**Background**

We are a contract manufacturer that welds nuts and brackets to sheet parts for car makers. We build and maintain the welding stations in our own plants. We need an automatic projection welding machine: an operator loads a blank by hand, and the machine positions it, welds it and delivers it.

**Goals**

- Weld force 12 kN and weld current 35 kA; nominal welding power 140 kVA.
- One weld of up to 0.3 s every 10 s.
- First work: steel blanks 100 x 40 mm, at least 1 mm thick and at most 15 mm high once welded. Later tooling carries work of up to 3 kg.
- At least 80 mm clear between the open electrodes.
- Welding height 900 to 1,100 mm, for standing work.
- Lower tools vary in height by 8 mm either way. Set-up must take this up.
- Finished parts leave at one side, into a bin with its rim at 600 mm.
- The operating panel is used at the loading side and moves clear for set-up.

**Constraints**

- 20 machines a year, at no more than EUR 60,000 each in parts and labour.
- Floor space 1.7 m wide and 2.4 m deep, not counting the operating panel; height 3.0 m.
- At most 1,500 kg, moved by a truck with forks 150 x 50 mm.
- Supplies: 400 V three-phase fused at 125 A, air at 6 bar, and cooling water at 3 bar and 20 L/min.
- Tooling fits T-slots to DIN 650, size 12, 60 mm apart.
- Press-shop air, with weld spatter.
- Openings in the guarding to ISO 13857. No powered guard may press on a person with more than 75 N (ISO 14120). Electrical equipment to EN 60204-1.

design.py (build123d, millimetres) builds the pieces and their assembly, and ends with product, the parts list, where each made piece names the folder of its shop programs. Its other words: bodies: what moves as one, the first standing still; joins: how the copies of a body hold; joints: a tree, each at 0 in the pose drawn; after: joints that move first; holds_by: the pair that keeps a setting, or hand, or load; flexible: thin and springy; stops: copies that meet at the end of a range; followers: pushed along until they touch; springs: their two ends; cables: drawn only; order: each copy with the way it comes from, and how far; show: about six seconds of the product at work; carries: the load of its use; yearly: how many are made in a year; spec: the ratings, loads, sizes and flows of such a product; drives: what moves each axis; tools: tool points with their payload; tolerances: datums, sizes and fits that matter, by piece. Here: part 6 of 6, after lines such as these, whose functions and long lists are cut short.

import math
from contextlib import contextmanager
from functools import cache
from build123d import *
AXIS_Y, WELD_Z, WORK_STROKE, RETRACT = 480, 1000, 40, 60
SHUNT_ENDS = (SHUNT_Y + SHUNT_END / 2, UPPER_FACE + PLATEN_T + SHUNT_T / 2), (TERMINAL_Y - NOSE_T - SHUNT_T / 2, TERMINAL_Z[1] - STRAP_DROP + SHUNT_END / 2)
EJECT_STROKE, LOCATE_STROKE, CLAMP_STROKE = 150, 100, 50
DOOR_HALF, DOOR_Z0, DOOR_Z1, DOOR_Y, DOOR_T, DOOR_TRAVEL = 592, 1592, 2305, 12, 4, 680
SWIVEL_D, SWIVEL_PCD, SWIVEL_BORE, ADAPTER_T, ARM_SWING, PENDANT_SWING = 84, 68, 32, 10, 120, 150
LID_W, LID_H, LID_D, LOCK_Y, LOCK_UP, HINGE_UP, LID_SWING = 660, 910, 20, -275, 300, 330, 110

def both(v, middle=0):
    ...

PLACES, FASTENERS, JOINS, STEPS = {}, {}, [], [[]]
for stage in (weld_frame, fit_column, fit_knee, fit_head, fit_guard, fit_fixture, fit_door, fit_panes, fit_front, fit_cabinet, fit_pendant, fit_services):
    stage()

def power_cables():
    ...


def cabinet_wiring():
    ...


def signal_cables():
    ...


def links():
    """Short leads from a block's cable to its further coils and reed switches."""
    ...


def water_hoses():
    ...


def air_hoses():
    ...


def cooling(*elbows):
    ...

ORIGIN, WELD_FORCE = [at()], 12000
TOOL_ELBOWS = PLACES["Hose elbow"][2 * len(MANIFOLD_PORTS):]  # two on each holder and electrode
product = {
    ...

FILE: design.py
    "stops": [
        {"joint": "head", "at": -RETRACT, "between": ["Weld piston-1", "Weld cylinder-1"]},
        {"joint": "head", "at": WORK_STROKE, "between": ["Upper electrode-1", "Lower electrode-1"]},
        *({"joint": name.lower(), "at": end, "between": [name + " piston-1", name + " cylinder-1"]}
          for name, stroke in (("Door", DOOR_TRAVEL), ("Clamp", CLAMP_STROKE), ("Locator", LOCATE_STROKE), ("Ejector", EJECT_STROKE)) for end in (0, stroke)),
        *({"joint": "arm", "at": end, "between": ["Arm swivel-1", "Swivel flange-1"]} for end in (0, ARM_SWING)),
        *({"joint": "pendant", "at": end, "between": ["Coupling flange-1", "Pendant coupling-1"]} for end in both(PENDANT_SWING)),
        {"joint": "cabinet door", "at": LID_SWING, "between": ["Hinge leaf-1", "Hinge base-1"]},
    ],
    "followers": [{"joint": "knee", "between": ["Knee flange-1", "Jack screw-1"], "toward": -1}],
    # The weld cylinder would give 18.8 kN at 6 bar, and is regulated to 12 kN at 3.8 bar
    # No cylinder has a friction brake: pilot check valves trap the air in the lower ports of the weld cylinder and of each door cylinder
    # The door's figures are those of its two cylinders together, regulated to 2.5 and at most 3 bar; one of them is named
    # That lift stays on, and its regulator lets off the displaced air, while 2.2 bar on the rod sides closes the door within the 75 N of ISO 14120
    "drives": [
        {"joint": "head", "by": ["Weld cylinder-1", "Weld piston-1"], "rated": WELD_FORCE, "peak": 18800, "speed": 150, "brake": True},
        {"joint": "door", "by": ["Door cylinder-1", "Door piston-1"], "rated": 245, "peak": 295, "speed": 350, "brake": True},
        *({"joint": name.lower(), "by": [name + " cylinder-1", name + " piston-1"], "rated": 220, "peak": 295, "speed": 200} for name in ("Clamp", "Locator", "Ejector")),
    ],
    # The work lies on the lower electrode, and the upper one only presses on it
    "tools": [{"on": "Upper electrode-1", "at": [0, AXIS_Y, WELD_Z + WORK_STROKE], "payload_kg": 3}],
    "springs": [{"copy": "Shunt-1", "from": ["frame", [0, *SHUNT_ENDS[1]]], "to": ["ram", [0, *SHUNT_ENDS[0]]]}],
    # 400 V three-phase, 125 A: mains gland, breaker with its outside handle, contactor, inverter, on 35 mm2; a 4 A breaker feeds the power supply.
    # Earth: the bar has a screw each for the supply, the inverter, the cabinet (on to its door) and the transformer shelf (on to the lower terminal).
    # 500 V 1 kHz, 2 x 320 A in pulses: inverter to each transformer, by two sheathed single cores of 35 mm2.
    # 9 V, 35 kA: upper terminal, shunt, platen, holder, electrode, work, lower electrode, holder, platen, bus bar, lower terminal.
    # A weld of 0.3 s in every 10 s heats shunt and bus bar as 6.1 kA would: 3.5 A/mm2.
    # 24 V, 10 A, from the power supply: PLC, safety relay, weld controller, touch panel and pendant buttons (pendant cable), curtain, tower and sensors.
    # The water valve is on a PLC output of this rail, so that cooling goes on through every stop.
    # Both stop buttons are wired to the safety relay in two channels: the sill's by the terminal strip, the pendant's on four cores of the pendant cable.
    # Safety relay, while neither stop button is pressed: the contactor, which stays in from part to part, and the door's lift coil.
    # Safety relay, only while also the door is shut, or the curtain is clear and both start buttons are held: both coils of the dump valve,
    # the door's closing coil (without which the door rises again), and 24 V safe, 2 A, to the valve board. The inverter's enable needs the door shut.
    # Valve board 1 to 8: weld, retraction, and out and back for clamp, locator and ejector, each by its block's cable from the terminal strip.
    # Air: service unit, reservoir, dump valve, and from there to the fixture valves and by the weld regulator to the weld valves; the door's branches off at the service unit.
    # PLC inputs, each by its own cable: displacement sensor, reed switches, pressure switch, flow switch, thermostats; current coils by the strip to the inverter, the dump valve's monitors to the safety relay.
    "cables": [*power_cables(), *cabinet_wiring(), *signal_cables(), *links(), *water_hoses(), *air_hoses()],
    "order": STEPS[0],
    "show": [
        {"move": {"arm": 15, "pendant": -30, "locator": LOCATE_STROKE, "head": -RETRACT}, "seconds": 0.7},
        {"move": {"door": DOOR_TRAVEL, "locator": 0, "clamp": CLAMP_STROKE}, "seconds": 2},
        {"move": {"head": WORK_STROKE, "locator": LOCATE_STROKE}, "seconds": 0.7},
        {"light": True, "seconds": 0.3},
        {"move": {"head": -RETRACT, "clamp": 0}, "seconds": 0.7},
        {"move": {"ejector": EJECT_STROKE}, "seconds": 0.8},
        {"move": {"ejector": 0}, "seconds": 0.8},
        {"move": {"door": 0}, "seconds": 2},
        {"move": {"head": WORK_STROKE, "clamp": CLAMP_STROKE}, "seconds": 0.7},
        {"move": {"head": -RETRACT, "clamp": 0}, "seconds": 0.7},
        {"move": {"ejector": EJECT_STROKE}, "seconds": 0.8},
        {"move": {"ejector": 0, "locator": 0, "head": 0, "arm": 0, "pendant": 0}, "seconds": 0.8},
    ],
    "carries": [{"on": ["Lower electrode-1"], "newtons": 30}],
    "spec": {"grams": 1300000, "volts": 400, "watts": 140000,
             "loads": [{"on": "Lower electrode-1", "newtons": WELD_FORCE, "way": [0, 0, -1]}, {"joint": "head", "newtons": WELD_FORCE}],
             "flows": [cooling(*elbows) for elbows in zip(TOOL_ELBOWS[::2], TOOL_ELBOWS[1::2])]},
    # The dowel holes are reamed through both plates once the electrodes are in line
    "tolerances": {"together": [["Arm face", "Head plate"]]},
}
